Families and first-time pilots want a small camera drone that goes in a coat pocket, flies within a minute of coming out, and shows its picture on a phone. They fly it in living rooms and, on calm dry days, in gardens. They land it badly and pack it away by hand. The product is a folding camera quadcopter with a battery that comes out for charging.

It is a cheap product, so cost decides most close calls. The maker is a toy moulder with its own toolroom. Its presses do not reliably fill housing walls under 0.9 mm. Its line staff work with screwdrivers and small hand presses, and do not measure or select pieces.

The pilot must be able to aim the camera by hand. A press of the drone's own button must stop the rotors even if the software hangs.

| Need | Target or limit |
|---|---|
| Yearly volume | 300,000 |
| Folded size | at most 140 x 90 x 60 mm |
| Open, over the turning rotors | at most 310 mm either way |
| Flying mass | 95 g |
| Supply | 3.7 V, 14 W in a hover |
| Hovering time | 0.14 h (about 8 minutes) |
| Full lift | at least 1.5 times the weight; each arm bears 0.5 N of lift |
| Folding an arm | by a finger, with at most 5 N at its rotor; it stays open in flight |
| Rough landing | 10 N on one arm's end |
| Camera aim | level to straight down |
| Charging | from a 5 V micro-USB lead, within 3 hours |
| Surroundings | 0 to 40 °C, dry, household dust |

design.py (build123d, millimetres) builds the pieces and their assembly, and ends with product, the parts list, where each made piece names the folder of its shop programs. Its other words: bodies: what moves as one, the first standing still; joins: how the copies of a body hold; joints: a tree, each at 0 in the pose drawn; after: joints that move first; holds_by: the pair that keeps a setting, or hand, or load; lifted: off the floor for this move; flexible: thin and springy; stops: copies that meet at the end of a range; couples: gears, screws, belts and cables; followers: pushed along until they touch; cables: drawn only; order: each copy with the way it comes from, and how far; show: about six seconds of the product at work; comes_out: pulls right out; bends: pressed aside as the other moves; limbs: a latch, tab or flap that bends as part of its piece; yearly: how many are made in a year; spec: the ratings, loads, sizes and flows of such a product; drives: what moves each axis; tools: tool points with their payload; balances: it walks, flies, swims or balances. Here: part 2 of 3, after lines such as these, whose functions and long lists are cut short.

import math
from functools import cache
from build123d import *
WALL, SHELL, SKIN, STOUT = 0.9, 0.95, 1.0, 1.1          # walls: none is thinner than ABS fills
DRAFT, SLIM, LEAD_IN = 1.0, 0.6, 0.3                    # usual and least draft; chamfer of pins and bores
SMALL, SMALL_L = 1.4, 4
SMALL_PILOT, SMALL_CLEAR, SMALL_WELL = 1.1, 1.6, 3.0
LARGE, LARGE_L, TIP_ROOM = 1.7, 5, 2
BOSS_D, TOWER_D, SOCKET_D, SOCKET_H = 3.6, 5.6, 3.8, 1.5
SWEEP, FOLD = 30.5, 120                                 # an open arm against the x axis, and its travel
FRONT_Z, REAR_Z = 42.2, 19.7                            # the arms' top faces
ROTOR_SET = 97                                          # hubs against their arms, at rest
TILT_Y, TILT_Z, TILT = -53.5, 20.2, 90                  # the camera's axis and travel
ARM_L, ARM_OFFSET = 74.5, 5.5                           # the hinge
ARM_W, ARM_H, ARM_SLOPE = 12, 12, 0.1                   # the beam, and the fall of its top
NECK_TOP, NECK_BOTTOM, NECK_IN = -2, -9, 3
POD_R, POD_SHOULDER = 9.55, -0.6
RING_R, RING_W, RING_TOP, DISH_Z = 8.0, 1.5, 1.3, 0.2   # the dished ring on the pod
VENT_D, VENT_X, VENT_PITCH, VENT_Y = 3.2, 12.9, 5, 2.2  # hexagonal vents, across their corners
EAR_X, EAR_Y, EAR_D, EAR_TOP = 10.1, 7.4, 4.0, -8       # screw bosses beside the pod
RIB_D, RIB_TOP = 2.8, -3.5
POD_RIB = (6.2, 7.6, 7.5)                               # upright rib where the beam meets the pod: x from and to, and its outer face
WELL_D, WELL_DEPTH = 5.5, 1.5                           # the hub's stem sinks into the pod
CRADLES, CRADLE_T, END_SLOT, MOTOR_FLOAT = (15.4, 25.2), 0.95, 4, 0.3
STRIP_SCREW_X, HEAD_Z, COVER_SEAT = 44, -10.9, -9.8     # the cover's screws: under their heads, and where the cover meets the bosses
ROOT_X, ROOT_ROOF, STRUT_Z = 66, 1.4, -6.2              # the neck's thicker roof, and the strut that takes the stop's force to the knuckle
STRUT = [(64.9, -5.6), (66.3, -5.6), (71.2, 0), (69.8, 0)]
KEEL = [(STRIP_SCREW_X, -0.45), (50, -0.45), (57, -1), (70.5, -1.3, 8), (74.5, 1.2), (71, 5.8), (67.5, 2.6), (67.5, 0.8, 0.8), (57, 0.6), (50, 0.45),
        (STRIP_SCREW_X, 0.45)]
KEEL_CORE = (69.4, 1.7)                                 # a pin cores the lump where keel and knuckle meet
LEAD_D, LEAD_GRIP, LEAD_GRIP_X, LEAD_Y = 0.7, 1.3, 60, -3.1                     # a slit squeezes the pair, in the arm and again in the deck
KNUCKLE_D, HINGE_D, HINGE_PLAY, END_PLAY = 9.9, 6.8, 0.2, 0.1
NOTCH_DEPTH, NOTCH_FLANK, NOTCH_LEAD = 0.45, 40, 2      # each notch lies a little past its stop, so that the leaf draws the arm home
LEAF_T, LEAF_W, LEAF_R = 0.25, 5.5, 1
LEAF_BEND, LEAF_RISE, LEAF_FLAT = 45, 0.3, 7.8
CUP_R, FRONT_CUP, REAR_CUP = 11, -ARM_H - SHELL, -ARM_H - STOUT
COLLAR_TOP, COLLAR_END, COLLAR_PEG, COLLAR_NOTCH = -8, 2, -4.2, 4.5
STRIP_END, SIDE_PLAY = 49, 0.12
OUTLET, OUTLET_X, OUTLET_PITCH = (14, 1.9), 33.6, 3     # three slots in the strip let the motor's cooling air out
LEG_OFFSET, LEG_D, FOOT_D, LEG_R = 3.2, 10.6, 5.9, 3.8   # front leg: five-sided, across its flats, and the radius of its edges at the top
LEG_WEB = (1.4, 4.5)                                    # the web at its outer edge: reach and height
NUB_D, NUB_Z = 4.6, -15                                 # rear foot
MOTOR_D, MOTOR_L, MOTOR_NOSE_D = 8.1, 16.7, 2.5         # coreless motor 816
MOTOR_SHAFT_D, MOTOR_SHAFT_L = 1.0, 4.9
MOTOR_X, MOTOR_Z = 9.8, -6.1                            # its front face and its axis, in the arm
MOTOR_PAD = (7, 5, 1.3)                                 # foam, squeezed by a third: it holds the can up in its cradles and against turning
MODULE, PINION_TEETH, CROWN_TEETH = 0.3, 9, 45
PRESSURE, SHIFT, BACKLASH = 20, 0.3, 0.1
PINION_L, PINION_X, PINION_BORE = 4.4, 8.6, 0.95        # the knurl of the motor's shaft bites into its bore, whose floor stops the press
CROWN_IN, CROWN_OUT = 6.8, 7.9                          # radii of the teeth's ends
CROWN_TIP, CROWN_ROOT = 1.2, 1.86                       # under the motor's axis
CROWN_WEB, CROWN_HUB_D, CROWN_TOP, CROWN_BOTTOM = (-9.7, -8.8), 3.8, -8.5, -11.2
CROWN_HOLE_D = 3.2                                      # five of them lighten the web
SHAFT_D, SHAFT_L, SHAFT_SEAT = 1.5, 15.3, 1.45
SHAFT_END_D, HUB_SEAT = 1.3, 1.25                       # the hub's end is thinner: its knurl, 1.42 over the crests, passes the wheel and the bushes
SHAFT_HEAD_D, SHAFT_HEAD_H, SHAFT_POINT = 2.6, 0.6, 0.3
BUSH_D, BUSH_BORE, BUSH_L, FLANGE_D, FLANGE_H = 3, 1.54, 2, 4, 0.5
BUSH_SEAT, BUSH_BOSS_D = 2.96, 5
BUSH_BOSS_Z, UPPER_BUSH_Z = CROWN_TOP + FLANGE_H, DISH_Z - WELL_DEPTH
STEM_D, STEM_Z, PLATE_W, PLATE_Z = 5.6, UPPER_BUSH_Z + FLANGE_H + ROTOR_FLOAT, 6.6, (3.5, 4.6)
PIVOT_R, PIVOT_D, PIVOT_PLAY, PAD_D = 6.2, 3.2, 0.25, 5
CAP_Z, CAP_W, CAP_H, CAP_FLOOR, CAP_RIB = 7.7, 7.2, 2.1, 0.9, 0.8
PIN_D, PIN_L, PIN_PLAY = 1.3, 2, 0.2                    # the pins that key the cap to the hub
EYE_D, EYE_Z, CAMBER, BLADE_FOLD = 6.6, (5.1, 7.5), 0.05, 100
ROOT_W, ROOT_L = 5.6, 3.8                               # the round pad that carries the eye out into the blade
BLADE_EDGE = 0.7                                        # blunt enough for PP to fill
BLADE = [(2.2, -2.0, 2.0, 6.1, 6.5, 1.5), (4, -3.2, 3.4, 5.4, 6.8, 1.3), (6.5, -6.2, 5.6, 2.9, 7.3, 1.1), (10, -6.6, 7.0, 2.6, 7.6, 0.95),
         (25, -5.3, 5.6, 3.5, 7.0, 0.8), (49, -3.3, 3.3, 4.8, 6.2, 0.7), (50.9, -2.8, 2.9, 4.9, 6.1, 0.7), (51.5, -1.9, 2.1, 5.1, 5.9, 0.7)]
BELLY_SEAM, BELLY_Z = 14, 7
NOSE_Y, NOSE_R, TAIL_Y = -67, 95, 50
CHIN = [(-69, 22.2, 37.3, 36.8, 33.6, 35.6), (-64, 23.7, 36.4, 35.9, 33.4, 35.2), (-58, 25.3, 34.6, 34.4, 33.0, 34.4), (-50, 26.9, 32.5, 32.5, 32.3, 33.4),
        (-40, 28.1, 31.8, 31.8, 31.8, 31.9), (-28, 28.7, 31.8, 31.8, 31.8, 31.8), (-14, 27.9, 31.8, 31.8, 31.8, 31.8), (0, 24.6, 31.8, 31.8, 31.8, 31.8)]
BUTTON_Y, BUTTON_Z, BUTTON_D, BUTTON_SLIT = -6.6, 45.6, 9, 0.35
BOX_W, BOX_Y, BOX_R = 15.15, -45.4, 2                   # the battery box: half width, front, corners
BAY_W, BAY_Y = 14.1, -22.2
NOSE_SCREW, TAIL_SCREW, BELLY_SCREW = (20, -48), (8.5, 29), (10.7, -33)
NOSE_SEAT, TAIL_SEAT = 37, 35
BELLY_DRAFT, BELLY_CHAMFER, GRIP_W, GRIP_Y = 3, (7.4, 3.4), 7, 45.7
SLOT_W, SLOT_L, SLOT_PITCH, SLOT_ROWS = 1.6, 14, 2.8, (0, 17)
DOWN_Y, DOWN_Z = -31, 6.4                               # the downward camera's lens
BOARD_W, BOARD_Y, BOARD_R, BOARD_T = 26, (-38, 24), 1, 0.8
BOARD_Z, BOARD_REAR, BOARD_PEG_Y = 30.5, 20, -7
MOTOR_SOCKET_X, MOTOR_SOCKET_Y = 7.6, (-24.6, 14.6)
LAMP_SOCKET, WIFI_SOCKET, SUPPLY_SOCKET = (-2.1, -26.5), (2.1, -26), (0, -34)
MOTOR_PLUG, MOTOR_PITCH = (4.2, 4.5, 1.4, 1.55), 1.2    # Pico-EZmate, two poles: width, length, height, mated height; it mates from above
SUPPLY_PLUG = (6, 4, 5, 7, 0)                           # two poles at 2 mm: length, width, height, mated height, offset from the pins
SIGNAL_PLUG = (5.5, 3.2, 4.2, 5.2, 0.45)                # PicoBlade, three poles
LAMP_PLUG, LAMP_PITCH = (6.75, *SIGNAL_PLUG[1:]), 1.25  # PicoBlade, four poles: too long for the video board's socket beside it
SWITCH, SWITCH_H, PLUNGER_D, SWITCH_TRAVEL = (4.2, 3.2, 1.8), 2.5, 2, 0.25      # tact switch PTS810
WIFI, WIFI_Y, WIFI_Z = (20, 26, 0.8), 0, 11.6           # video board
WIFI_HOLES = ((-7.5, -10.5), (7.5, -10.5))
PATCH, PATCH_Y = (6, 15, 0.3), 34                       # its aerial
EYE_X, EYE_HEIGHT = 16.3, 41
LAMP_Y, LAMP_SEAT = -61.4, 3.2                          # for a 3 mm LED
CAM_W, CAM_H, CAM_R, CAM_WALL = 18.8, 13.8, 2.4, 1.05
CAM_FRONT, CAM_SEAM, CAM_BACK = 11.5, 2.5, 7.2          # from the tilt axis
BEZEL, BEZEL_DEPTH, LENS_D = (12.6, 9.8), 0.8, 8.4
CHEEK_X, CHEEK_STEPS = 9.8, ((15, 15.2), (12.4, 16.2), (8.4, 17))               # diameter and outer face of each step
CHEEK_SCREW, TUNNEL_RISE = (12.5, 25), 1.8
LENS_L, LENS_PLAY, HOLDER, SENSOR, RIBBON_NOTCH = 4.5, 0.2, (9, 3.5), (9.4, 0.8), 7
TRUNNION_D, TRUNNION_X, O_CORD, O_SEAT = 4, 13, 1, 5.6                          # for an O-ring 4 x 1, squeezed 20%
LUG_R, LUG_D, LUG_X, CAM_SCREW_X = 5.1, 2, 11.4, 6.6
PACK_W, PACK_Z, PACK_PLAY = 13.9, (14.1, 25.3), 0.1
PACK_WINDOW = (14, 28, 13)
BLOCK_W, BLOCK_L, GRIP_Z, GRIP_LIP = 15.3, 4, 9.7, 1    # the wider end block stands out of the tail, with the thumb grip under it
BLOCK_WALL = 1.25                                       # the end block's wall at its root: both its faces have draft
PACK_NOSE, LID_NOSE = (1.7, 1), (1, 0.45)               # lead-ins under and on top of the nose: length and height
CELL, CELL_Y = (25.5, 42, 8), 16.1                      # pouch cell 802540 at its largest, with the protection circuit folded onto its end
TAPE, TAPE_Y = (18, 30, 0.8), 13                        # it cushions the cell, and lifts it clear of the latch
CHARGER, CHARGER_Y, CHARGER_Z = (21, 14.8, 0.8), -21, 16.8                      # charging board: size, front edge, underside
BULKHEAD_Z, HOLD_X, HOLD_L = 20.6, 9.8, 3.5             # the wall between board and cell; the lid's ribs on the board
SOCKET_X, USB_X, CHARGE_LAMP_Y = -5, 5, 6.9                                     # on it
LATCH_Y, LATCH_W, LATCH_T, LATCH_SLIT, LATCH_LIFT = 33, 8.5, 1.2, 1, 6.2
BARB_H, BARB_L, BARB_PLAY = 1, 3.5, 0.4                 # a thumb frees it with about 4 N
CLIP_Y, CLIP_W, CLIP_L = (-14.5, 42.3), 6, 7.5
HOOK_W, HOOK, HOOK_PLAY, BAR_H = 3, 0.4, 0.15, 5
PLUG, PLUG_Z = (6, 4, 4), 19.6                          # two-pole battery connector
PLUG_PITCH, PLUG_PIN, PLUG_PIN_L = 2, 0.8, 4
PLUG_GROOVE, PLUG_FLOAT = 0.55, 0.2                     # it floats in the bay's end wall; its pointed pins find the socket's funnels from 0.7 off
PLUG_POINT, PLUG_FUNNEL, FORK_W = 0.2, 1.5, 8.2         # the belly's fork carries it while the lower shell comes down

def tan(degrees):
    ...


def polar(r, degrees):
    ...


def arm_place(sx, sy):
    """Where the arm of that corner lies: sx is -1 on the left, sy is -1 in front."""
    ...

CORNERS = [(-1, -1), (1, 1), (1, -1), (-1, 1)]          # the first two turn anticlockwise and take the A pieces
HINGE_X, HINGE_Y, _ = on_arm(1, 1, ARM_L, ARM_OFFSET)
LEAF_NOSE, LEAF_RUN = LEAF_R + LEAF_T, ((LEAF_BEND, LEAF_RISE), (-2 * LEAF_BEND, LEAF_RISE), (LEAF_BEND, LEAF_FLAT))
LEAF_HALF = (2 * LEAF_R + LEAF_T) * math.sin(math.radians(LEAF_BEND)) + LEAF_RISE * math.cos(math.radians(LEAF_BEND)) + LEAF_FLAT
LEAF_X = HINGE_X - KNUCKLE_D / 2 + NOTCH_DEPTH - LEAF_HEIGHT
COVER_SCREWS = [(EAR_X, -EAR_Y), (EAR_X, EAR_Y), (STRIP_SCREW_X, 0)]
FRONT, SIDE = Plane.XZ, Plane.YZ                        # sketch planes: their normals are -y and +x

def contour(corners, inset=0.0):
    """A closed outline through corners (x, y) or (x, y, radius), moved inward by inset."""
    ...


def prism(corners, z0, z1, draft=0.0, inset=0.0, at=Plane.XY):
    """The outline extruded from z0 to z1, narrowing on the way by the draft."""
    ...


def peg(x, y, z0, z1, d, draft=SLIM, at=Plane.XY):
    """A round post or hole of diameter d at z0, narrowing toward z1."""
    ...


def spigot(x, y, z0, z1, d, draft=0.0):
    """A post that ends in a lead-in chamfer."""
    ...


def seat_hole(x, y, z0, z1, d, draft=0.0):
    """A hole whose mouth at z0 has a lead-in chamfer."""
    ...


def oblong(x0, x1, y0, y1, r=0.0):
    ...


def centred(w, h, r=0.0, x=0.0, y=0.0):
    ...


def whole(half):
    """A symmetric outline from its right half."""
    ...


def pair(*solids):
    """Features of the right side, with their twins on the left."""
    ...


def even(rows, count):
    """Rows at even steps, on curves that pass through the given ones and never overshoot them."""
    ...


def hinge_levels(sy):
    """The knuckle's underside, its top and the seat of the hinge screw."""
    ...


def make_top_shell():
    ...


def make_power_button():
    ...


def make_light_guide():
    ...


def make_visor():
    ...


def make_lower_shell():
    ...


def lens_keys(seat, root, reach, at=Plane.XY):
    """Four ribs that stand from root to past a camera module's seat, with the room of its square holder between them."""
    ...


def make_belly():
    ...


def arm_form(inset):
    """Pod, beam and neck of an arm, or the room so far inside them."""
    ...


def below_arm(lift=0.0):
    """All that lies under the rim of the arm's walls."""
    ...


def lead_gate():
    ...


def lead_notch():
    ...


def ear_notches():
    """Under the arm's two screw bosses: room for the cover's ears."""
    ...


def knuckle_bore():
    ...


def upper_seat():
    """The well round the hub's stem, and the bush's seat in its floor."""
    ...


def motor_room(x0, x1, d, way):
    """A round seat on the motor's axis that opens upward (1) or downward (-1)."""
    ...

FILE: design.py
@cache
def make_arm_a():
    inner, can_end = ARM_W / 2 - WALL / 2, MOTOR_X + MOTOR_L
    with BuildPart() as arm:
        add(arm_form(0))
        # Dished ring on the pod
        with BuildSketch(FRONT) as ring:
            Polygon((RING_R - RING_W - 0.5, POD_SHOULDER), (RING_R + 0.1, POD_SHOULDER), (RING_R - 0.1, RING_TOP), (RING_R - RING_W, RING_TOP), align=None)
            fillet(ring.vertices().group_by(Axis.Y)[-1], 0.6)
        revolve(axis=Axis.Z)
        add(peg(0, 0, DISH_Z, 2, 2 * (RING_R - RING_W - 0.35), -10), mode=Mode.SUBTRACT)
        # Screw bosses beside the pod
        for side in (-1, 1):
            for d, top in ((EAR_D, EAR_TOP), (RIB_D, RIB_TOP)):
                with BuildSketch(Plane.XY.offset(-ARM_H)):
                    SlotCenterPoint((0.86 * EAR_X, side * 0.86 * EAR_Y), (EAR_X, side * EAR_Y), d)
                extrude(amount=top + ARM_H, taper=DRAFT)
        add(prism(oblong(*POD_RIB[:2], -POD_RIB[2], POD_RIB[2]), -ARM_H, POD_SHOULDER - 0.3, SLIM))
        # Knuckle, with keel, strut and a notch for the open and for the folded position
        add(peg(ARM_L, ARM_OFFSET, NECK_BOTTOM, NECK_TOP, KNUCKLE_D))
        root = prism([(ROOT_X - 4, NECK_TOP - 0.3), (ROOT_X, NECK_TOP - ROOT_ROOF), (80, NECK_TOP - ROOT_ROOF), (80, NECK_TOP - 0.3)], -12, 12, at=FRONT)
        grip = prism(centred(SKIN, 5, 0, LEAD_GRIP_X, LEAD_Y), NECK_TOP, STRUT_Z - 1.2, SLIM).cut(
            prism(centred(3, LEAD_GRIP, 0, LEAD_GRIP_X, LEAD_Y), STRUT_Z + 1, NECK_BOTTOM, -SLIM))
        add(arm_form(WALL).fuse(lead_gate()).cut(peg(ARM_L, ARM_OFFSET, NECK_TOP, -ARM_H - 3, KNUCKLE_D - 0.2), root, prism(STRUT, NECK_TOP, STRUT_Z, DRAFT),
                                                 prism(KEEL, NECK_BOTTOM, 0, -SLIM), grip), mode=Mode.SUBTRACT)
        apex = KNUCKLE_D / 2 - NOTCH_DEPTH - LEAF_NOSE * (1 / math.cos(math.radians(NOTCH_FLANK)) - 1)
        notch = prism([(apex, 0, LEAF_NOSE), (apex + 2 * tan(NOTCH_FLANK), -2), (apex + 2 * tan(NOTCH_FLANK), 2)], NECK_BOTTOM, NECK_TOP, -SLIM)
        add([knuckle_bore(), below_arm(), lead_notch(), peg(*KEEL_CORE, NECK_TOP, NECK_BOTTOM + 2, 1.5), *ear_notches(),
             *(notch.moved(Location((ARM_L, ARM_OFFSET, 0), (0, 0, turn - SWEEP))) for turn in (-NOTCH_LEAD, FOLD + NOTCH_LEAD))], mode=Mode.SUBTRACT)
        # Bush boss, motor cradles and end walls, and the cover's screw boss
        ribs = [(MOTOR_X - 0.05 - CRADLE_T, END_SLOT, -2.6), *((x - CRADLE_T / 2, MOTOR_D - 0.04, 0) for x in CRADLES),
                (can_end + MOTOR_FLOAT, END_SLOT, -2.6)]
        for x, d, below in ribs:
            add(prism(oblong(x, x + CRADLE_T, -inner, inner), MOTOR_Z + below - 0.5, 1,
                      -SLIM).cut(motor_room(x - 1, x + 2, d, -1)).intersect(arm_form(WALL / 2)))
        add([peg(0, 0, BUSH_BOSS_Z, -0.5, BUSH_BOSS_D, -SLIM), peg(0, 0, UPPER_BUSH_Z - WALL, -0.5, WELL_D + 2 * WALL, -DRAFT),
             peg(STRIP_SCREW_X, 0, COVER_SEAT, -0.6, BOSS_D - 0.4, -SLIM)])
        add([upper_seat(), seat_hole(0, 0, BUSH_BOSS_Z, BUSH_BOSS_Z + BUSH_L, BUSH_SEAT), peg(0, 0, BUSH_BOSS_Z, 0, SHAFT_D + 0.6),
             *(peg(x, y, -ARM_H, HEAD_Z + SMALL_L + 0.8, SMALL_PILOT, 0) for x, y in COVER_SCREWS)], mode=Mode.SUBTRACT)
        # Vents over the motor
        with BuildSketch(Plane.XY.offset(1)):
            with Locations((VENT_X + VENT_PITCH, 0)):
                with GridLocations(VENT_PITCH, 2 * VENT_Y, 3, 2):
                    RegularPolygon(VENT_D / 2, 6)
        extrude(amount=-2.6, mode=Mode.SUBTRACT)
    return arm.part


def make_arm_b():
    with BuildPart() as arm:
        add(make_arm_a().mirror(Plane.XZ))
    return arm.part


def cover_wells():
    """Room for the three screws' heads: under each ear, and in the strip."""
    cup = peg(0, 0, -ARM_H, COVER_SEAT, 2 * CUP_R, -2)
    return [*(prism(centred(EAR_D + 1, SMALL_WELL + 2, 0, EAR_X, side * (EAR_Y + 1)), -ARM_H, HEAD_Z, DRAFT).cut(cup) for side in (-1, 1)),
            peg(STRIP_SCREW_X, 0, -ARM_H, HEAD_Z, SMALL_WELL)]


@cache
def arm_cover(cup):
    """What the front and rear covers share: a cup under the pod, its collar, two ears, and the strip that closes the beam."""
    rim, half = -ARM_H, ARM_W / 2 - WALL - SIDE_PLAY
    with BuildPart() as cover:
        add(peg(0, 0, rim, cup, 2 * CUP_R, 2))
        add(prism(oblong(POD_R - 1, EAR_X + EAR_D / 2, -half, half), rim, cup, DRAFT))
        for side in (-1, 1):
            root, tip = side * (half - 0.9), side * (EAR_Y + EAR_D / 2)
            add(prism([(EAR_X - EAR_D / 2, root), (EAR_X + EAR_D / 2, root), (EAR_X + EAR_D / 2, tip, 1.9), (EAR_X - EAR_D / 2, tip, 1.9)],
                      rim, COVER_SEAT, SLIM))
        # Collar, with its gap, pegs and notch for a rotor guard
        collar = peg(0, 0, rim, COLLAR_PEG, 2 * CUP_R, SLIM).cut(peg(0, 0, rim, 0, 2 * (CUP_R - STOUT), -SLIM))
        keep = [prism([(-12, rim), (COLLAR_END + 3, rim), (COLLAR_END - 2, COLLAR_TOP), (-12, COLLAR_TOP)], -12, 12, at=FRONT)]
        keep += [prism([(-1.4, rim), (1.4, rim), (1.2, COLLAR_PEG - 0.1, 1), (-1.2, COLLAR_PEG - 0.1, 1)], 8, 12,
                       at=SIDE).rotate(Axis.Z, 180 + turn) for turn in (-48, 48)]
        add(collar.intersect(keep[0].fuse(*keep[1:])))
        add(prism(centred(4, COLLAR_NOTCH, 0, -CUP_R), COLLAR_TOP - 2.6, 0, -DRAFT), mode=Mode.SUBTRACT)
        # Strip with the lower cradles and a sunk screw seat
        add([prism(oblong(MOTOR_X, STRIP_END, -half, half), rim, rim + SKIN),
             prism(oblong(STRIP_END - STOUT, STRIP_END, -half + 0.1, half - 0.1), rim, NECK_BOTTOM),
             peg(STRIP_SCREW_X, 0, rim, COVER_SEAT, SMALL_WELL + 2),
             *(prism(centred(STOUT + 0.1, 2 * half - 0.3, 0, x), rim, MOTOR_Z - 2.2, SLIM).cut(motor_room(x - 1, x + 1, MOTOR_D - 0.04, 1)) for x in CRADLES)])
        add([*cover_wells(), *(peg(x, y, rim, COVER_SEAT, SMALL_CLEAR, 0) for x, y in COVER_SCREWS)], mode=Mode.SUBTRACT)
        with BuildSketch(Plane.XY.offset(rim)):
            with Locations((OUTLET_X, 0)):
                with GridLocations(0, OUTLET_PITCH, 1, 3):
                    SlotOverall(*OUTLET)
        extrude(amount=SKIN, mode=Mode.SUBTRACT)
    return cover.part


def make_front_cover():
    foot, (reach, height) = -FRONT_Z, LEG_WEB
    taper = math.degrees(math.atan((LEG_D - FOOT_D) / 2 / (FRONT_CUP - foot)))
    leg = [(x - LEG_OFFSET, y, LEG_R) for x, y in (polar(LEG_D / 2 / math.cos(math.pi / 5), 180 + 72 * k) for k in range(5))]
    edge = -LEG_OFFSET - LEG_D / 2
    with BuildPart() as cover:
        add(arm_cover(FRONT_CUP))
        add(prism(leg, FRONT_CUP, foot, taper))
        fillet(cover.edges().group_by(Axis.Z)[0], 0.8)
        add(Solid.make_loft([contour(oblong(edge - out, edge + 2, -w, w)).moved(Pos(0, 0, z))
                             for out, w, z in ((reach, 0.6, FRONT_CUP), (reach / 2, 0.5, FRONT_CUP - height))], ruled=True))
        add(prism(leg, -ARM_H, foot + STOUT, taper, WALL + 0.01 + (FRONT_CUP + ARM_H) * tan(taper)), mode=Mode.SUBTRACT)
    return cover.part


def make_rear_cover():
    with BuildPart() as cover:
        add(arm_cover(REAR_CUP))
        add(peg(0, 0, REAR_CUP, NUB_Z, NUB_D + 0.4, 4))
        fillet(cover.edges().group_by(Axis.Z)[0], 0.8)
        add(peg(0, 0, -ARM_H, NUB_Z + STOUT, NUB_D - 1.9, 4), mode=Mode.SUBTRACT)
    return cover.part


def make_leaf():
    """Detent leaf as it sits: its two ends lie on z = 0, and its nose rises to the knuckle."""
    r = LEAF_R + LEAF_T / 2
    with BuildPart() as leaf:
        with BuildSketch(FRONT):
            with BuildLine():
                run = Line((-LEAF_HALF, LEAF_T / 2), (LEAF_FLAT - LEAF_HALF, LEAF_T / 2))
                for turn, straight in LEAF_RUN:
                    bend = JernArc(run @ 1, run % 1, r, turn)
                    run = Line(bend @ 1, bend @ 1 + (bend % 1) * straight)
            trace(line_width=LEAF_T)
        extrude(amount=LEAF_W / 2, both=True)
    return leaf.part


# ---------------------------------------------------------------- Drive

PITCH_R = MODULE * PINION_TEETH / 2
BASE_R = PITCH_R * math.cos(math.radians(PRESSURE))
TIP_R, ROOT_R = PITCH_R + MODULE * (1 + SHIFT), PITCH_R - MODULE * (1.25 - SHIFT)


def half_tooth(r):
    """Half the angle, in radians, that a pinion tooth fills at radius r."""
    involute = lambda radius: math.tan(a := math.acos(min(BASE_R / radius, 1))) - a
    return (math.pi / 2 + 2 * SHIFT * tan(PRESSURE)) / PINION_TEETH + involute(PITCH_R) - involute(r)


def make_pinion():
    radii = [BASE_R + (TIP_R - BASE_R) * k / 4 for k in range(5)]
    with BuildPart() as pinion:
        with BuildSketch():
            with BuildLine():
                for k in range(PINION_TEETH):
                    at = lambda r, side, n=k: polar(r, 360 * n / PINION_TEETH + side * math.degrees(half_tooth(r)))
                    for side in (-1, 1):
                        Line(at(ROOT_R, side), at(BASE_R, side))
                        Spline([at(r, side) for r in radii])
                    ThreePointArc(at(TIP_R, -1), at(TIP_R, 0), at(TIP_R, 1))
                    ThreePointArc(at(ROOT_R, 1), at(ROOT_R, 0, k + 0.5), at(ROOT_R, -1, k + 1))
            make_face()
        extrude(amount=PINION_L)
        add(seat_hole(0, 0, 0, MOTOR_SHAFT_L - MOTOR_X + PINION_X, PINION_BORE), mode=Mode.SUBTRACT)
    return pinion.part


def crown_tooth(r):
    """A crown tooth's section at radius r: the rack that rolls on the pinion there."""
    rolling = r * PINION_TEETH / CROWN_TEETH
    flank = math.sqrt(rolling ** 2 - BASE_R ** 2) / BASE_R
    half = lambda depth: rolling * (math.pi / PINION_TEETH - half_tooth(rolling)) - BACKLASH / 2 + (depth - rolling) * flank
    return Wire.make_polygon([(r, side * half(depth), MOTOR_Z - depth) for side, depth in ((-1, CROWN_ROOT), (1, CROWN_ROOT), (1, CROWN_TIP), (-1, CROWN_TIP))])


def make_crown_wheel():
    under, web = CROWN_WEB
    hub, root = CROWN_HUB_D / 2, MOTOR_Z - CROWN_ROOT
    with BuildPart() as wheel:
        with BuildSketch(FRONT):
            Polygon((0, CROWN_BOTTOM), (hub - 0.1, CROWN_BOTTOM), (hub, under), (CROWN_OUT + 0.1, under), (CROWN_OUT + 0.1, root), (CROWN_IN - 0.1, root),
                    (CROWN_IN - 0.2, web), (hub, web), (hub - 0.1, CROWN_TOP), (0, CROWN_TOP), align=None)
        revolve(axis=Axis.Z)
        add(seat_hole(0, 0, CROWN_BOTTOM, CROWN_TOP, SHAFT_SEAT), mode=Mode.SUBTRACT)
        add([peg(*polar((hub + CROWN_IN) / 2 - 0.1, 72 * k), under, web, CROWN_HOLE_D, 0) for k in range(5)], mode=Mode.SUBTRACT)
        with PolarLocations(0, CROWN_TEETH, 180 / CROWN_TEETH):
            add(Solid.make_loft([crown_tooth(CROWN_IN), crown_tooth(CROWN_OUT)], ruled=True))
    return wheel.part


SHAFT_STEP = STEM_Z - CROWN_BOTTOM
SHANK = [(SHAFT_D / 2, 0), (SHAFT_D / 2, SHAFT_STEP - 0.2), (SHAFT_END_D / 2, SHAFT_STEP), (SHAFT_END_D / 2, SHAFT_L - SHAFT_POINT),
         (SHAFT_END_D / 2 - SHAFT_POINT / 2, SHAFT_L), (0, SHAFT_L)]


def make_rotor_shaft():
    """Headed pin with a smooth journal, knurled where wheel and hub sit. z = 0 is under the wheel."""
    with BuildPart() as shaft:
        with BuildSketch(FRONT):
            Polygon((0, -SHAFT_HEAD_H), (SHAFT_HEAD_D / 2, -SHAFT_HEAD_H), (SHAFT_HEAD_D / 2, 0), *SHANK, align=None)
        revolve(axis=Axis.Z)
    return shaft.part


# ---------------------------------------------------------------- Rotor

def hub_seat():
    """The shaft's seat, a little deeper than the shaft goes."""
    return seat_hole(0, 0, STEM_Z, CROWN_BOTTOM + SHAFT_L + 0.3, HUB_SEAT)


def make_hub():
    under, top = PLATE_Z
    pivots = [(-PIVOT_R, 0), (PIVOT_R, 0)]
    with BuildPart() as hub:
        with BuildSketch(Plane.XY.offset(under)):
            SlotCenterToCenter(2 * PIVOT_R, PLATE_W)
        extrude(amount=top - under)
        add([peg(0, 0, under, STEM_Z, STEM_D, 7), peg(0, 0, top, CAP_Z, BOSS_D),
             *(peg(*p, top, EYE_Z[0] - 0.05, PAD_D, 0) for p in pivots), *(spigot(*p, top, CAP_Z, PIVOT_D) for p in pivots)])
        # Shaft seat, screw pilot and the sockets for the cap's pins
        add([hub_seat(), peg(0, 0, CAP_Z, STEM_Z, SMALL_PILOT, 0),
             *(peg(*p, CAP_Z, top, PIN_D + PIN_PLAY, 0) for p in pivots)], mode=Mode.SUBTRACT)
    return hub.part


def make_hub_cap():
    with BuildPart() as cap:
        with BuildSketch(Plane.XY.offset(CAP_Z)):
            SlotCenterToCenter(2 * PIVOT_R, CAP_W)
        extrude(amount=CAP_H)
        # Pockets between the ribs, and the well of the screw
        with BuildSketch(Plane.XY.offset(CAP_Z + CAP_H)):
            SlotCenterToCenter(2 * PIVOT_R, CAP_W - 2 * CAP_RIB)
            Rectangle(4 * PIVOT_R, CAP_RIB, mode=Mode.SUBTRACT)
            with GridLocations(PIVOT_R, 0, 3, 1):
                Rectangle(CAP_RIB, CAP_W, mode=Mode.SUBTRACT)
            Circle(SMALL_WELL / 2 + CAP_RIB, mode=Mode.SUBTRACT)
            Circle(SMALL_WELL / 2)
        extrude(amount=CAP_FLOOR - CAP_H, mode=Mode.SUBTRACT)
        add(peg(0, 0, CAP_Z, CAP_Z + CAP_H, SMALL_CLEAR, 0), mode=Mode.SUBTRACT)
        add([peg(side * PIVOT_R, 0, CAP_Z, CAP_Z - PIN_L, PIN_D, DRAFT) for side in (-1, 1)])
    return cap.part


def blade_lines():
    """At each station the trailing edge, the crest and the leading edge of the camber line, and the thickness."""
    return [(Vector(x, y0, z0), Vector(x, (y0 + y1) / 2, (z0 + z1) / 2 + CAMBER * (y1 - y0)), Vector(x, y1, z1), t) for x, y0, y1, z0, z1, t in even(BLADE, 36)]

@cache
def make_blade_a():
    sections = []
    for tail, crest, nose, t in blade_lines():
        skins = [(tail + Vector(0, 0, s * BLADE_EDGE / 2), crest + Vector(0, 0, s * t * 0.55), nose + Vector(0, 0, s * BLADE_EDGE / 2)) for s in (1, -1)]
        upper, lower = [Edge.make_bezier(a, b * 2 - (a + c) / 2, c) for a, b, c in (skins[0], skins[1][::-1])]
        sections.append(Wire([upper, Edge.make_line(upper @ 1, lower @ 0), lower, Edge.make_line(lower @ 1, upper @ 0)]))
    with BuildPart() as blade:
        add(Solid.make_loft(sections))
        with BuildSketch(Plane.XY.offset(EYE_Z[0])):
            Circle(EYE_D / 2)
            SlotCenterPoint((ROOT_L / 2, 0), (ROOT_L, 0), ROOT_W)
        extrude(amount=EYE_Z[1] - EYE_Z[0])
        add(seat_hole(0, 0, *EYE_Z, PIVOT_D + PIVOT_PLAY), mode=Mode.SUBTRACT)
    return blade.part


def make_blade_b():
    with BuildPart() as blade:
        add(make_blade_a().mirror(Plane.XZ))
    return blade.part


# ---------------------------------------------------------------- Camera: the origin is on the tilt axis

def make_camera_front():
    face, lens_seat = centred(CAM_W, CAM_H, CAM_R), CAM_FRONT - BEZEL_DEPTH + 0.2 - LENS_L
    with BuildPart() as housing:
        add([prism(face, 0, CAM_FRONT, DRAFT, at=FRONT), prism(face, 0, -CAM_SEAM, DRAFT, at=FRONT)])
        fillet(housing.edges().group_by(Axis.Y)[0], 0.6)
        add(peg(0, 0, -TRUNNION_X, TRUNNION_X, TRUNNION_D, 0, SIDE))
        chamfer(housing.edges().group_by(Axis.X)[0] + housing.edges().group_by(Axis.X)[-1], 0.3)
        add(peg(0, -LUG_R, -LUG_X, LUG_X, LUG_D, 0, SIDE))          # the lugs that end the tilt
        add([prism(face, -CAM_SEAM, CAM_FRONT - BEZEL_DEPTH - CAM_WALL, SLIM, CAM_WALL, FRONT),
             prism(centred(*BEZEL, 1.8), CAM_FRONT, CAM_FRONT - BEZEL_DEPTH, 10, at=FRONT)], mode=Mode.SUBTRACT)
        # Lens collar, the module's keys and screw bosses
        add(lens_keys(lens_seat, CAM_FRONT - BEZEL_DEPTH - 0.5, CAM_H / 2 - 0.7, FRONT))
        boss = [(CAM_SCREW_X - 1.5, -1.5, 1.4), (CAM_W / 2 - 0.6, -1.5), (CAM_W / 2 - 0.6, 1.5), (CAM_SCREW_X - 1.5, 1.5, 1.4)]
        add([peg(0, 0, lens_seat, CAM_FRONT - BEZEL_DEPTH - 0.5, LENS_D + 2.2, -SLIM, FRONT), *pair(prism(boss, -CAM_SEAM, CAM_FRONT - 1.2, -SLIM, at=FRONT))])
        add([peg(0, 0, CAM_FRONT, 0, LENS_D + LENS_PLAY, -SLIM, FRONT),
             *pair(peg(CAM_SCREW_X, 0, -CAM_SEAM, SMALL_L - CAM_SEAM, SMALL_PILOT, 0, FRONT))], mode=Mode.SUBTRACT)
    return housing.part


def camera_barrel(inset):
    """The housing's round back, or the room so far inside it."""
    return prism(centred(CAM_W, CAM_H, CAM_R), -CAM_SEAM + inset, -CAM_BACK - 1, 2, inset,
                 FRONT).intersect(peg(0, 0, -CAM_W, CAM_W, 2 * (CAM_BACK - inset), 0, SIDE)).solid()


def ribbon_notch():
    return prism(centred(RIBBON_NOTCH, 4, 0, 0, -CAM_H / 2 + 0.3), -CAM_SEAM + 1, -CAM_SEAM - 1.6, at=FRONT)


def camera_wells():
    return pair(peg(CAM_SCREW_X, 0, -CAM_SEAM - WALL, -CAM_BACK - 1, SMALL_WELL, -SLIM, FRONT))


def make_camera_back():
    with BuildPart() as back:
        add(camera_barrel(0))
        add([camera_barrel(SKIN), ribbon_notch()], mode=Mode.SUBTRACT)
        well = [(CAM_SCREW_X - 2.5, -2.5, 2.3), (CAM_W / 2 - 0.5, -2.5), (CAM_W / 2 - 0.5, 2.5), (CAM_SCREW_X - 2.5, 2.5, 2.3)]
        add(pair(prism(well, -CAM_SEAM, -CAM_BACK + 0.8, -SLIM, at=FRONT)))
        add([*camera_wells(), *pair(peg(CAM_SCREW_X, 0, 0, -CAM_BACK, SMALL_CLEAR, 0, FRONT))], mode=Mode.SUBTRACT)
    return back.part


def cheek_back(z):
    """The battery box's front face, seen from the tilt axis, at the height z above it."""
    return BOX_Y - (TILT_Z + z - BELLY_SEAM) * tan(SLIM) - TILT_Y


def cheek_screw_hole():
    x, z = CHEEK_SCREW[0], CHEEK_SCREW[1] - TILT_Z
    oval = centred(SMALL_WELL, SMALL_WELL + TUNNEL_RISE, SMALL_WELL / 2 - 0.1, x, z + TUNNEL_RISE / 2)
    return prism(oval, SKIN - cheek_back(z), 25, -SLIM, at=FRONT).fuse(peg(x, z, -10, 0, SMALL_CLEAR, 0, FRONT))


@cache
def make_right_cheek():
    (disc_d, disc_x), *caps = CHEEK_STEPS
    top, screw_z = CHIN[-1][2] - TILT_Z - 0.1, CHEEK_SCREW[1] - TILT_Z
    stay = [(0, -3), (cheek_back(-3), -3), (cheek_back(top), top), (1, top), (-1.5, 5)]
    body = lambda inset, x0, x1: peg(0, 0, x0, x1, disc_d - 2 * inset, DRAFT, SIDE).fuse(prism(stay, x0, x1, SLIM, inset, SIDE))
    with BuildPart() as cheek:
        add(body(0, CHEEK_X, disc_x))
        for d, x in caps:
            add(peg(0, 0, disc_x, x, d, 8, SIDE))
        add(body(STOUT, CHEEK_X, disc_x - WALL), mode=Mode.SUBTRACT)
        # Trunnion socket with the O-ring's seat, the two stops and the screw's tunnel
        tunnel = prism(oblong(-7, cheek_back(top) - 0.3, screw_z - 2.5, screw_z + 2.6 + TUNNEL_RISE), CHEEK_X, disc_x + 0.1, -SLIM,
                       at=SIDE).intersect(body(WALL / 2, CHEEK_X, disc_x - 0.1))
        stops = [oblong(-LUG_D / 2 - STOUT, -LUG_D / 2 - 0.02, -7, -3.2), oblong(2.5, 7.5, LUG_D / 2 + 0.02, screw_z - 2)]
        add([peg(0, 0, CHEEK_X, disc_x - 0.2, O_SEAT + 1.9, -SLIM, SIDE), *tunnel.solids(),
             *(prism(stop, CHEEK_X, disc_x + 0.1, -SLIM, at=SIDE).intersect(body(WALL / 2, CHEEK_X, disc_x - 0.1)).solid() for stop in stops)])
        add([peg(0, 0, CHEEK_X, CHEEK_X + O_CORD, O_SEAT, 0, SIDE), peg(0, 0, CHEEK_X, caps[1][1] - 1.2, TRUNNION_D + 0.25, SLIM, SIDE),
             cheek_screw_hole()], mode=Mode.SUBTRACT)
    return cheek.part


def make_left_cheek():
    with BuildPart() as cheek:
        add(make_right_cheek().mirror(Plane.YZ))
    return cheek.part


# ---------------------------------------------------------------- Battery case, in the product's frame

PACK_FRONT, BLOCK_Y, LID_Z = BAY_Y + 0.05, TAIL_Y + 0.3, PACK_Z[1] - WALL
PACK_END, PACK_FLOOR, BAR_X = BLOCK_Y + BLOCK_L, PACK_Z[0] + WALL, PACK_W - STOUT - PACK_PLAY
CHARGER_END, CHARGER_TOP = CHARGER_Y + CHARGER[1], CHARGER_Z + CHARGER[2]


def nose_bevel(z, run, rise):
    """All that lies outside a lead-in on the pack's nose, which starts at the height z and rises or falls toward the front."""
    return prism([(PACK_FRONT + 3 * run, z - 2 * rise), (PACK_FRONT - run, z + 2 * rise), (PACK_FRONT - run, z - 2 * rise)], -20, 20, at=SIDE)


def tray_room(inset, end):
    room = prism(whole([(PACK_W, PACK_FRONT, 1.5), (PACK_W, end)]), LID_Z, PACK_Z[0] + min(inset, WALL), SLIM, inset)
    return room.cut(nose_bevel(PACK_Z[0] + 1.15 * inset, *PACK_NOSE))


def make_battery_tray():
    bottom, end = PACK_Z[0], PACK_END - BLOCK_WALL
    catch = GRIP_Y - WALL - BARB_PLAY
    with BuildPart() as tray:
        add(tray_room(0, end))
        add(tray_room(SKIN, end + 5), mode=Mode.SUBTRACT)
        # Bars for the lid's four hooks
        for y in CLIP_Y:
            add(pair(prism(oblong(BAR_X - STOUT, PACK_W - 0.5, y - CLIP_W / 2 - 1.3, y + CLIP_W / 2 + 1.3), LID_Z, bottom + 0.5, -SLIM)))
            add(clip_recesses(y), mode=Mode.SUBTRACT)
        # Latch: a tongue of the floor, with its barb and the ribbed thumb grip, whose lip a finger hooks
        add(pair(prism(oblong(LATCH_W, LATCH_W + LATCH_SLIT, LATCH_Y, PACK_END), bottom - 1, PACK_FLOOR + 1)), mode=Mode.SUBTRACT)
        grip = oblong(0.5 - GRIP_W, GRIP_W - 0.5, GRIP_Y + 0.3, PACK_END)
        add([prism([(catch - BARB_L, bottom), (catch - 0.5, bottom - BARB_H), (catch, bottom - BARB_H), (catch, bottom)], 1.5 - GRIP_W, GRIP_W - 1.5, at=SIDE),
             prism(oblong(-LATCH_W, LATCH_W, LATCH_Y - 3, GRIP_Y + 1), bottom, bottom + LATCH_T), prism(grip, bottom, PACK_FLOOR), prism(grip, bottom, GRIP_Z, 2),
             *(prism(centred(9, 0.7, 0, 0, GRIP_Y + 1.6 + 1.4 * k), GRIP_Z, GRIP_Z - 0.3) for k in range(4)),
             prism(centred(11, STOUT, 0.4, 0, PACK_END - 0.8), GRIP_Z, GRIP_Z - GRIP_LIP, 2)])
        add(prism(grip, PACK_FLOOR, GRIP_Z + WALL, 2, WALL), mode=Mode.SUBTRACT)
        # Cooling slots under the charger
        with BuildSketch(Plane.XY.offset(bottom)):
            with Locations((USB_X, CHARGER_Y + CHARGER[1] / 2)):
                with GridLocations(SLOT_PITCH, 0, 4, 1):
                    SlotOverall(8, SLOT_W, rotation=90)
        extrude(amount=WALL, mode=Mode.SUBTRACT)
        # The charging board lies on two ledges and between four guides; the bulkhead takes the push of both plugs, and keeps it from the cell
        root, stop, side = PACK_FLOOR - 0.2, CHARGER_END + PACK_PLAY, CHARGER[0] / 2 + PACK_PLAY
        add([prism(centred(CHARGER[0] - 3, WALL, 0, 0, CHARGER_Y + 1.8), CHARGER_Z, root), prism(centred(CHARGER[0] - 3, 2 * WALL, 0, 0, stop - 0.1), CHARGER_Z, root),
             prism(oblong(0.5 - PACK_W, PACK_W - 0.5, stop, stop + SKIN), BULKHEAD_Z, root, -SLIM),
             *pair(*(prism(oblong(side, PACK_W - 0.5, y0, y1), CHARGER_TOP, root, -SLIM)
                     for y0, y1 in ((CHARGER_Y - 0.5, CHARGER_Y + 2.6), (stop - 1.2, stop + 0.5))))])
        add(socket_notches(), mode=Mode.SUBTRACT)
    return tray.part


def socket_notches():
    return [prism(centred(w, 4, 0, x, PACK_FRONT), CHARGER_Z + CHARGER[2] - 0.2, LID_Z + 1, -DRAFT) for x, w in ((SOCKET_X, PLUG[0] + 0.4), (USB_X, 8))]


def clip_recesses(y):
    """In both sides of the tray: room for a clip of the lid, and the window that its hook enters."""
    return pair(prism(oblong(BAR_X, PACK_W + 1, y - CLIP_W / 2 - 0.2, y + CLIP_W / 2 + 0.2), LID_Z, PACK_Z[0] - 1, -SLIM),
                prism(oblong(BAR_X - STOUT - 0.4, BAR_X + 0.5, y - HOOK_W / 2 - 0.3, y + HOOK_W / 2 + 0.3), LID_Z - BAR_H, PACK_Z[0] - 1, -SLIM))


def hook_relief(y):
    """The opening in the lid through which a hook's face is moulded."""
    return prism(oblong(BAR_X - HOOK - 0.5, BAR_X + PACK_PLAY, y - HOOK_W / 2 - 0.1, y + HOOK_W / 2 + 0.1), LID_Z - BAR_H - HOOK_PLAY, PACK_Z[1] + 1, -SLIM)


def make_battery_lid():
    top, inner, ledge = PACK_Z[1], BAR_X + PACK_PLAY, LID_Z - BAR_H - HOOK_PLAY
    with BuildPart() as lid:
        add(prism(whole([(PACK_W, PACK_FRONT, 1.5), (PACK_W, PACK_END)]), LID_Z, top))
        add(nose_bevel(top, LID_NOSE[0], -LID_NOSE[1]), mode=Mode.SUBTRACT)
        # End block, with room for the latch to rise
        block = oblong(-BLOCK_W, BLOCK_W, BLOCK_Y, PACK_END)
        add([prism(block, LID_Z, top), prism(block, LID_Z, PACK_Z[0], SLIM)])
        add([prism(oblong(BLOCK_WALL - BLOCK_W, BLOCK_W - BLOCK_WALL, BLOCK_Y - 1, PACK_END - BLOCK_WALL), LID_Z, PACK_Z[0] - 1, -SLIM),
             prism(centred(2 * LATCH_W + 1, 4, 0, 0, PACK_END), PACK_FLOOR + 2.6, PACK_Z[0] - 1, -DRAFT)], mode=Mode.SUBTRACT)
        # Three ribs hold the charging board down on its bare edges
        ribs = [centred(WALL, HOLD_L, 0, x, CHARGER_Y + 0.5 + HOLD_L / 2) for x in (-HOLD_X, HOLD_X)] + [centred(HOLD_L, WALL, 0, USB_X, CHARGER_END - 0.5)]
        add([prism(rib, CHARGER_TOP + 0.03, LID_Z, -SLIM) for rib in ribs])
        for y in CLIP_Y:
            add(pair(prism(oblong(inner - 0.05, PACK_W, y - CLIP_W / 2, y + CLIP_W / 2), LID_Z, LID_Z - CLIP_L, SLIM),
                     prism([(inner + 0.3, ledge), (BAR_X - HOOK, ledge), (BAR_X - HOOK, ledge - 0.4), (inner + 0.1, LID_Z - CLIP_L),
                            (inner + 0.3, LID_Z - CLIP_L)], -y - HOOK_W / 2, -y + HOOK_W / 2, at=FRONT)))
            add(pair(hook_relief(y)), mode=Mode.SUBTRACT)
        # Window over the cell, and the hole of the charging lamp
        with BuildSketch(Plane.XY.offset(top)):
            with Locations((0, PACK_WINDOW[2])):
                RectangleRounded(*PACK_WINDOW[:2], 1.5)
            with Locations((USB_X, CHARGER_Y + CHARGE_LAMP_Y)):
                Circle(0.9)
        extrude(amount=-WALL, mode=Mode.SUBTRACT)
    return lid.part


BOARD_HOLES = [(side * BELLY_SCREW[0], y) for y in (BELLY_SCREW[1], BOARD_REAR) for side in (-1, 1)]


def make_flight_board():
    with BuildPart() as board:
        with BuildSketch():
            with Locations((0, sum(BOARD_Y) / 2)):
                RectangleRounded(BOARD_W, BOARD_Y[1] - BOARD_Y[0], BOARD_R)
            with Locations(*BOARD_HOLES):
                Circle(SMALL_CLEAR / 2, mode=Mode.SUBTRACT)
        extrude(amount=BOARD_T)
    return board.part


def make_charging_board():
    w, length, t = CHARGER
    with BuildPart() as board:
        with BuildSketch():
            RectangleRounded(w, length, BOARD_R, align=(Align.CENTER, Align.MIN))
        extrude(amount=t)
    return board.part


# ---------------------------------------------------------------- Bought parts

def turned(*profile):
    with BuildPart() as part:
        with BuildSketch(FRONT):
            Polygon(*profile, align=None)
        revolve(axis=Axis.Z)
    return part.part


def make_screw(d, length):
    r, head = 0.95 * d, 0.83 * d
    with BuildPart() as screw:
        add(turned((0, -length), (0.1 * d, -length), (d / 2, 0.8 * d - length), (d / 2, 0), (r, 0), (r, 0.5 * head), (0.7 * r, head), (0, head)))
        add([prism(centred(*size), head, head / 2) for size in ((d, d / 4), (d / 4, d))], mode=Mode.SUBTRACT)
    return screw.part


def make_motor_can():
    bore, r = MOTOR_SHAFT_D / 2 + 0.02, MOTOR_D / 2
    return turned((0, -MOTOR_L), (r, -MOTOR_L), (r, -0.3), (r - 0.3, 0), (MOTOR_NOSE_D / 2, 0), (MOTOR_NOSE_D / 2, 0.4), (bore, 0.4), (bore, -1.5),
                  (r - 0.5, -1.5), (r - 0.5, 3 - MOTOR_L), (bore, 3 - MOTOR_L), (bore, 1.5 - MOTOR_L), (0, 1.5 - MOTOR_L))


def make_motor_shaft():
    """The shaft with its cup winding."""
    r, cup = MOTOR_SHAFT_D / 2, MOTOR_D / 2 - 0.7
    return turned((0, 1.55 - MOTOR_L), (r, 1.55 - MOTOR_L), (r, 3.1 - MOTOR_L), (cup, 3.1 - MOTOR_L), (cup, -1.6), (r, -1.6),
                  (r, MOTOR_SHAFT_L), (0, MOTOR_SHAFT_L))


def make_motor_pad():
    with BuildPart() as pad:
        Box(*MOTOR_PAD, align=(Align.CENTER, Align.CENTER, Align.MIN))
    return pad.part


def make_bush():
    return turned((BUSH_BORE / 2, -BUSH_L), (BUSH_D / 2 - 0.1, -BUSH_L), (BUSH_D / 2, 0.3 - BUSH_L), (BUSH_D / 2, 0), (FLANGE_D / 2, 0),
                  (FLANGE_D / 2, FLANGE_H), (BUSH_BORE / 2, FLANGE_H))


def make_o_ring():
    with BuildPart() as ring:
        Torus((TRUNNION_D + O_CORD) / 2, O_CORD / 2)
    return ring.part


def make_lamp():
    with BuildPart() as lamp:
        add(turned((0, 0), (1.9, 0), (1.9, 1), (1.5, 1), (1.5, 3.66), (0, 3.66)))
        with Locations((0, 0, 3.66)):
            Sphere(1.5)
        add([prism(centred(0.5, 0.5, 0, x), 0, -4) for x in (-1.27, 1.27)])
    return lamp.part


def make_camera_module():
    """The lens's front is at z = 0 and looks along +z."""
    r = LENS_D / 2
    with BuildPart() as module:
        add(turned((0, -LENS_L), (r, -LENS_L), (r, 0), (r - 0.6, 0), (r - 0.7, -0.25), (r - 1.2, -0.25), (r - 1.3, -0.5), (r - 1.9, -0.5),
                   (r - 2, -0.7), (0, -0.7)))
        with Locations((0, 0, -3.6)):
            Sphere(3.5)
        add([prism(centred(HOLDER[0], HOLDER[0]), -LENS_L, -LENS_L - HOLDER[1]),
             prism(centred(SENSOR[0], SENSOR[0]), -LENS_L - HOLDER[1], -LENS_L - HOLDER[1] - SENSOR[1])])
    return module.part


def make_wifi_board():
    w, length, t = WIFI
    with BuildPart() as board:
        add([prism(centred(w, length, 1), 0, t), prism(centred(7, 7), 0, -1), prism(centred(5, 4, 0, 4, 7), 0, -1.4),
             *(prism(centred(8, 3, 0, 0, 1.5 - length / 2), z, z + 1.2) for z in (t, -1.2))])
        add([peg(x, y, 0, t, SMALL_CLEAR, 0) for x, y in WIFI_HOLES], mode=Mode.SUBTRACT)
    return board.part


def make_patch_aerial():
    with BuildPart() as aerial:
        Box(*PATCH, align=(Align.CENTER, Align.CENTER, Align.MIN))
    return aerial.part


def make_cell():
    with BuildPart() as cell:
        Box(*CELL, align=(Align.CENTER, Align.CENTER, Align.MIN))
        fillet(cell.edges().filter_by(Axis.Y), 2)
    return cell.part


def make_cell_tape():
    with BuildPart() as tape:
        Box(*TAPE, align=(Align.CENTER, Align.CENTER, Align.MIN))
    return tape.part


def make_pack_socket():
    """It stands on the charging board, whose front edge is y = 0, and looks along -y."""
    with BuildPart() as socket:
        add(prism(centred(PLUG[0], 5.6, 0, 0, 2.5), 0, PLUG[2]))
        add(pair(peg(PLUG_PITCH / 2, PLUG[2] / 2, 1.5, -4, PLUG_PIN + 0.02, 0, FRONT), peg(PLUG_PITCH / 2, PLUG[2] / 2, 0.3, -0.5, PLUG_FUNNEL, 30, FRONT)),
            mode=Mode.SUBTRACT)
    return socket.part


def make_usb_socket():
    """Micro-USB B: the mouth is 6.9 x 1.85, and 3.5 deep."""
    with BuildPart() as socket:
        add(prism(centred(7.5, 5.2, 0, 0, 2), 0, 2.5))
        add(prism(whole([(2.7, 0.3), (3.45, 1.05), (3.45, 2.15)]), 0.6, -2.9, at=FRONT), mode=Mode.SUBTRACT)
        add(prism(centred(5, 0.6, 0, 0, 1.6), -0.2, -2.9, at=FRONT))
    return socket.part


def make_battery_plug():
    """Panel plug: its groove slides into the bay's end wall, whose inner face is y = 0."""
    w, length, h = PLUG
    with BuildPart() as plug:
        add([prism(centred(w, h), 1.35, length, at=FRONT), prism(centred(w, h), -0.05, 1.35, inset=PLUG_GROOVE, at=FRONT),
             prism(centred(w, h), -0.05, -0.8, at=FRONT),
             *pair(peg(PLUG_PITCH / 2, 0, 0, 2 * PLUG_POINT - PLUG_PIN_L, PLUG_PIN, 0, FRONT),
                   peg(PLUG_PITCH / 2, 0, 2 * PLUG_POINT - PLUG_PIN_L, -PLUG_PIN_L, PLUG_PIN, 27, FRONT))])
    return plug.part


def plug_body(length, width, offset, grip=0.0):
    """A plug's section inside its socket, with the rib that keys it."""
    x, y = length / 2 - 0.5 + grip, width / 2 - 0.5 + grip
    return [(u, v + offset) for u, v in whole([(x, -y), (x, y), (0.6, y), (0.6, width / 2)])]


def make_socket(length, width, height, mated, offset):
    with BuildPart() as socket:
        add(prism(centred(length, width, 0, 0, offset), 0, height))
        add(prism(plug_body(length, width, offset), 1.2, height), mode=Mode.SUBTRACT)
    return socket.part


def make_plug(length, width, height, mated, offset):
    with BuildPart() as plug:
        add([prism(plug_body(length, width, offset, 0.015), 1.2, mated), prism(centred(length, width - 1, 0, 0, offset), mated - 0.6, mated)])
    return plug.part


def flat_plug_body(grip=0.0):
    """A motor plug seen from above, with the narrow end that keys it; its leads leave along +y."""
    x, y = MOTOR_PLUG[0] / 2 - 0.4 + grip, MOTOR_PLUG[1] / 2
    return whole([(x, 0.6 - y - grip), (x, y - 0.7 + grip), (x - 0.6, y - 0.7 + grip), (x - 0.6, y)])


def make_motor_socket():
    width, length, height, _ = MOTOR_PLUG
    with BuildPart() as socket:
        add(prism(centred(width, length), 0, height))
        add(prism(flat_plug_body(), 0.3, height), mode=Mode.SUBTRACT)
    return socket.part


def make_motor_plug():
    with BuildPart() as plug:
        add(prism(flat_plug_body(0.015), 0.3, MOTOR_PLUG[3]))
    return plug.part


def make_switch_case():
    with BuildPart() as case:
        Box(*SWITCH, align=(Align.CENTER, Align.CENTER, Align.MIN))
        add(peg(0, 0, SWITCH[2], 0.6 - SWITCH_TRAVEL, PLUNGER_D + 0.02, 0), mode=Mode.SUBTRACT)
    return case.part


def make_switch_plunger():
    return turned((0, 0.6), (PLUNGER_D / 2, 0.6), (PLUNGER_D / 2, SWITCH_H), (0, SWITCH_H))


# ---------------------------------------------------------------- Places

ARMS = [arm_place(*corner) for corner in CORNERS]
ROTORS = [place * Rot(0, 0, sx * sy * ROTOR_SET) for place, (sx, sy) in zip(ARMS, CORNERS)]
BLADES = [rotor * Rot(0, 0, turn) * Pos(PIVOT_R, 0, 0) for rotor in ROTORS for turn in (0, 180)]
MOTORS = [place * Plane((MOTOR_X, 0, MOTOR_Z), (0, 0, -1), (-1, 0, 0)).location for place in ARMS]
CAMERA, UP, AHEAD, ASTERN = Pos(0, TILT_Y, TILT_Z), Rot(180, 0, 0), Rot(90, 0, 0), Rot(-90, 0, 0)
SIDES = (-1, 1)
MOTOR_SOCKETS = [Location((sx * MOTOR_SOCKET_X, MOTOR_SOCKET_Y[sy > 0], BOARD_Z + BOARD_T), (0, 0, 90 - 90 * sy)) for sx, sy in CORNERS]
LAMPS = Location((*LAMP_SOCKET, BOARD_Z + BOARD_T), (0, 0, 90))
SIGNAL = Location((*WIFI_SOCKET, BOARD_Z + BOARD_T), (0, 0, -90))
SUPPLY = Location((*SUPPLY_SOCKET, BOARD_Z + BOARD_T), (0, 0, 90))

if __name__ == "__main__":
    arm_a, arm_b, front_cover, rear_cover, leaf = make_arm_a(), make_arm_b(), make_front_cover(), make_rear_cover(), make_leaf()
    can, spindle, pinion, crown, shaft, bush = make_motor_can(), make_motor_shaft(), make_pinion(), make_crown_wheel(), make_rotor_shaft(), make_bush()
    hub, cap, blade_a, blade_b, pad = make_hub(), make_hub_cap(), make_blade_a(), make_blade_b(), make_motor_pad()
    small, large, lamp, o_ring, module = make_screw(SMALL, SMALL_L), make_screw(LARGE, LARGE_L), make_lamp(), make_o_ring(), make_camera_module()
    motor_socket, motor_plug = make_motor_socket(), make_motor_plug()
    assembly = Compound(children=[
        Pos() * make_lower_shell(),  # Lower shell-1
        Pos() * make_top_shell(),  # Top shell-1
        Pos() * make_belly(),  # Belly cover-1
        Pos() * make_power_button(),  # Power button-1
        Pos() * make_visor(),  # Visor-1
        Pos() * make_light_guide(),  # Light guide-1
        *[Pos(s * EYE_X, LAMP_Y + 1, EYE_HEIGHT) * AHEAD * lamp for s in SIDES],  # Eye lamp
        *[place * arm_a for place in ARMS[:2]],  # Arm A
        *[place * arm_b for place in ARMS[2:]],  # Arm B
        *[place * front_cover for place in ARMS[::2]],  # Front arm cover
        *[place * rear_cover for place in ARMS[1::2]],  # Rear arm cover
        *[Plane((sx * LEAF_X, sy * HINGE_Y, hinge_levels(sy)[0] - 0.3 + LEAF_W / 2), (0, 1, 0), (sx, 0, 0)).location * leaf for sx, sy in CORNERS],  # Detent leaf
        *[place * can for place in MOTORS],  # Motor can
        *[place * spindle for place in MOTORS],  # Motor shaft
        *[place * Pos(sum(CRADLES) / 2, 0, SKIN - ARM_H) * pad for place in ARMS],  # Motor pad
        *[place * Pos(0, 0, MOTOR_X - PINION_X) * pinion for place in MOTORS],  # Pinion
        *[place * crown for place in ARMS],  # Crown wheel
        *[place * Pos(0, 0, CROWN_BOTTOM) * shaft for place in ARMS],  # Rotor shaft
        *[place * seat * bush for place in ARMS for seat in (Pos(0, 0, UPPER_BUSH_Z), Pos(0, 0, BUSH_BOSS_Z) * UP)],  # Bush
        *[place * hub for place in ROTORS],  # Hub
        *[place * cap for place in ROTORS],  # Hub cap
        *[place * blade_a for place in BLADES[:4]],  # Blade A
        *[place * blade_b for place in BLADES[4:]],  # Blade B
        CAMERA * make_camera_front(),  # Camera front-1
        CAMERA * make_camera_back(),  # Camera back-1
        CAMERA * make_left_cheek(),  # Left cheek-1
        CAMERA * make_right_cheek(),  # Right cheek-1
        *[CAMERA * Pos(s * (CHEEK_X + O_CORD / 2), 0, 0) * Rot(0, 90, 0) * o_ring for s in SIDES],  # Friction ring
        CAMERA * Pos(0, BEZEL_DEPTH - 0.2 - CAM_FRONT, 0) * AHEAD * module,  # Camera module-1
        Pos(0, DOWN_Y, DOWN_Z) * UP * module,  # Camera module-2
        Pos(0, WIFI_Y, WIFI_Z) * make_wifi_board(),  # WiFi board-1
        Pos(0, PATCH_Y, BELLY_Z + WALL) * make_patch_aerial(),  # WiFi aerial-1
        Pos(0, 0, BOARD_Z) * make_flight_board(),  # Flight board-1
        Pos(0, BUTTON_Y, BOARD_Z + BOARD_T) * make_switch_case(),  # Switch case-1
        Pos(0, BUTTON_Y, BOARD_Z + BOARD_T) * make_switch_plunger(),  # Switch plunger-1
        *[place * motor_socket for place in MOTOR_SOCKETS],  # Motor socket
        *[place * motor_plug for place in MOTOR_SOCKETS],  # Motor plug
        LAMPS * make_socket(*LAMP_PLUG),  # Lamp socket-1
        LAMPS * make_plug(*LAMP_PLUG),  # Lamp plug-1
        SIGNAL * make_socket(*SIGNAL_PLUG),  # Signal socket-1
        SIGNAL * make_plug(*SIGNAL_PLUG),  # Signal plug-1
        SUPPLY * make_socket(*SUPPLY_PLUG),  # Supply socket-1
        SUPPLY * make_plug(*SUPPLY_PLUG),  # Supply plug-1
        Pos(SOCKET_X, BAY_Y, PLUG_Z) * make_battery_plug(),  # Battery plug-1
        Pos() * make_battery_tray(),  # Battery tray-1
        Pos() * make_battery_lid(),  # Battery lid-1
        Pos(0, TAPE_Y, PACK_FLOOR) * make_cell_tape(),  # Cell tape-1
        Pos(0, CELL_Y, PACK_FLOOR + TAPE[2]) * make_cell(),  # Cell-1
        Pos(0, CHARGER_Y, CHARGER_Z) * make_charging_board(),  # Charging board-1
        Pos(SOCKET_X, CHARGER_Y, CHARGER_Z + CHARGER[2]) * make_pack_socket(),  # Pack socket-1
        Pos(USB_X, CHARGER_Y, CHARGER_Z + CHARGER[2]) * make_usb_socket(),  # USB socket-1
        *[place * Pos(x, y, HEAD_Z) * UP * small for place in ARMS for x, y in COVER_SCREWS],  # Cover screw
        *[place * Pos(0, 0, CAP_Z + CAP_FLOOR) * small for place in ROTORS],  # Cap screw
        *[CAMERA * Pos(s * CAM_SCREW_X, CAM_SEAM + WALL, 0) * ASTERN * small for s in SIDES],  # Camera screw
        *[Pos(s * CHEEK_SCREW[0], TILT_Y + cheek_back(CHEEK_SCREW[1] - TILT_Z) - SKIN, CHEEK_SCREW[1]) * AHEAD * small for s in SIDES],  # Cheek screw
        *[Pos(x, y, BOARD_Z + BOARD_T) * small for x, y in BOARD_HOLES],  # Board screw
        *[Pos(x, WIFI_Y + y, WIFI_Z + WIFI[2]) * small for x, y in WIFI_HOLES],  # WiFi screw
        *[Pos(s * x, y, z) * UP * large for x, y, z in ((HINGE_X, HINGE_Y, hinge_levels(1)[2]), (*BELLY_SCREW, BELLY_SEAM - WALL)) for s in SIDES],  # Belly screw
        *[Pos(s * x, y, z) * UP * large for x, y, z in ((HINGE_X, -HINGE_Y, hinge_levels(-1)[2]), (*NOSE_SCREW, NOSE_SEAT), (*TAIL_SCREW, TAIL_SEAT)) for s in SIDES],  # Shell screw
    ])

# ---------------------------------------------------------------- The product

NAMES = ["front left", "rear right", "front right", "rear left"]
HANDS = ["A", "A", "B", "B"]
ARM_COPIES = ["Arm A-1", "Arm A-2", "Arm B-1", "Arm B-2"]
COVER_COPIES = ["Front arm cover-1", "Rear arm cover-1", "Front arm cover-2", "Rear arm cover-2"]
CONNECTORS = [*(("Motor", n) for n in range(1, 5)), ("Lamp", 1), ("Signal", 1), ("Supply", 1)]
RATIO, BOARD_TOP = CROWN_TEETH / PINION_TEETH, BOARD_Z + BOARD_T
BODY, ARM, BLACK = "#d6d6d6 plastic", "#909090 plastic", "#3c3c3c plastic"
MOTOR = "coreless brushed motor 816, 3.7 V 6.7 W, 53000 rpm, with leads and knurled shaft"
TACT = "tact switch PTS810, 1.6 N"
Z, DOWN, FORE, AFT = [0, 0, 1], [0, 0, -1], [0, -1, 0], [0, 1, 0]


def copies(name, *numbers):
    return [f"{name}-{n}" for n in numbers]


def spot(place, x=0.0, y=0.0, z=0.0):
    return [round(v, 3) for v in (place * Pos(x, y, z)).position]


def way(place, x, y, z):
    return [round(a - b, 5) for a, b in zip((place * Pos(x, y, z)).position, place.position)]


def moulded(name, material, finish):
    return {name: {"folder": name.lower().replace(" ", "_"), "material": material, "finish": finish}}


def put(names, origin, travel):
    return {"put": names if isinstance(names, list) else [names], "from": origin, "travel": travel}


def blade_copy(k, j):
    return f"Blade {HANDS[k]}-{2 * (k % 2) + j + 1}"


def blades_stowed(k):
    """The rotor square to its arm, and both blades laid back along it; the inner one stays clear of the body."""
    hand = 1 if HANDS[k] == "A" else -1
    return {f"{NAMES[k]} rotor": hand * (90 - ROTOR_SET), f"{NAMES[k]} blade 1": -hand * (BLADE_FOLD - 4), f"{NAMES[k]} blade 2": hand * (BLADE_FOLD - 10)}


def before_folding(k):
    """The blades are stowed first; a front arm also waits for the rear arm of its side, which stands in its leg's way."""
    sx, sy = CORNERS[k]
    rear = CORNERS.index((sx, 1))
    return blades_stowed(k) if sy > 0 else {**blades_stowed(rear), f"{NAMES[rear]} fold": FOLD, **blades_stowed(k)}
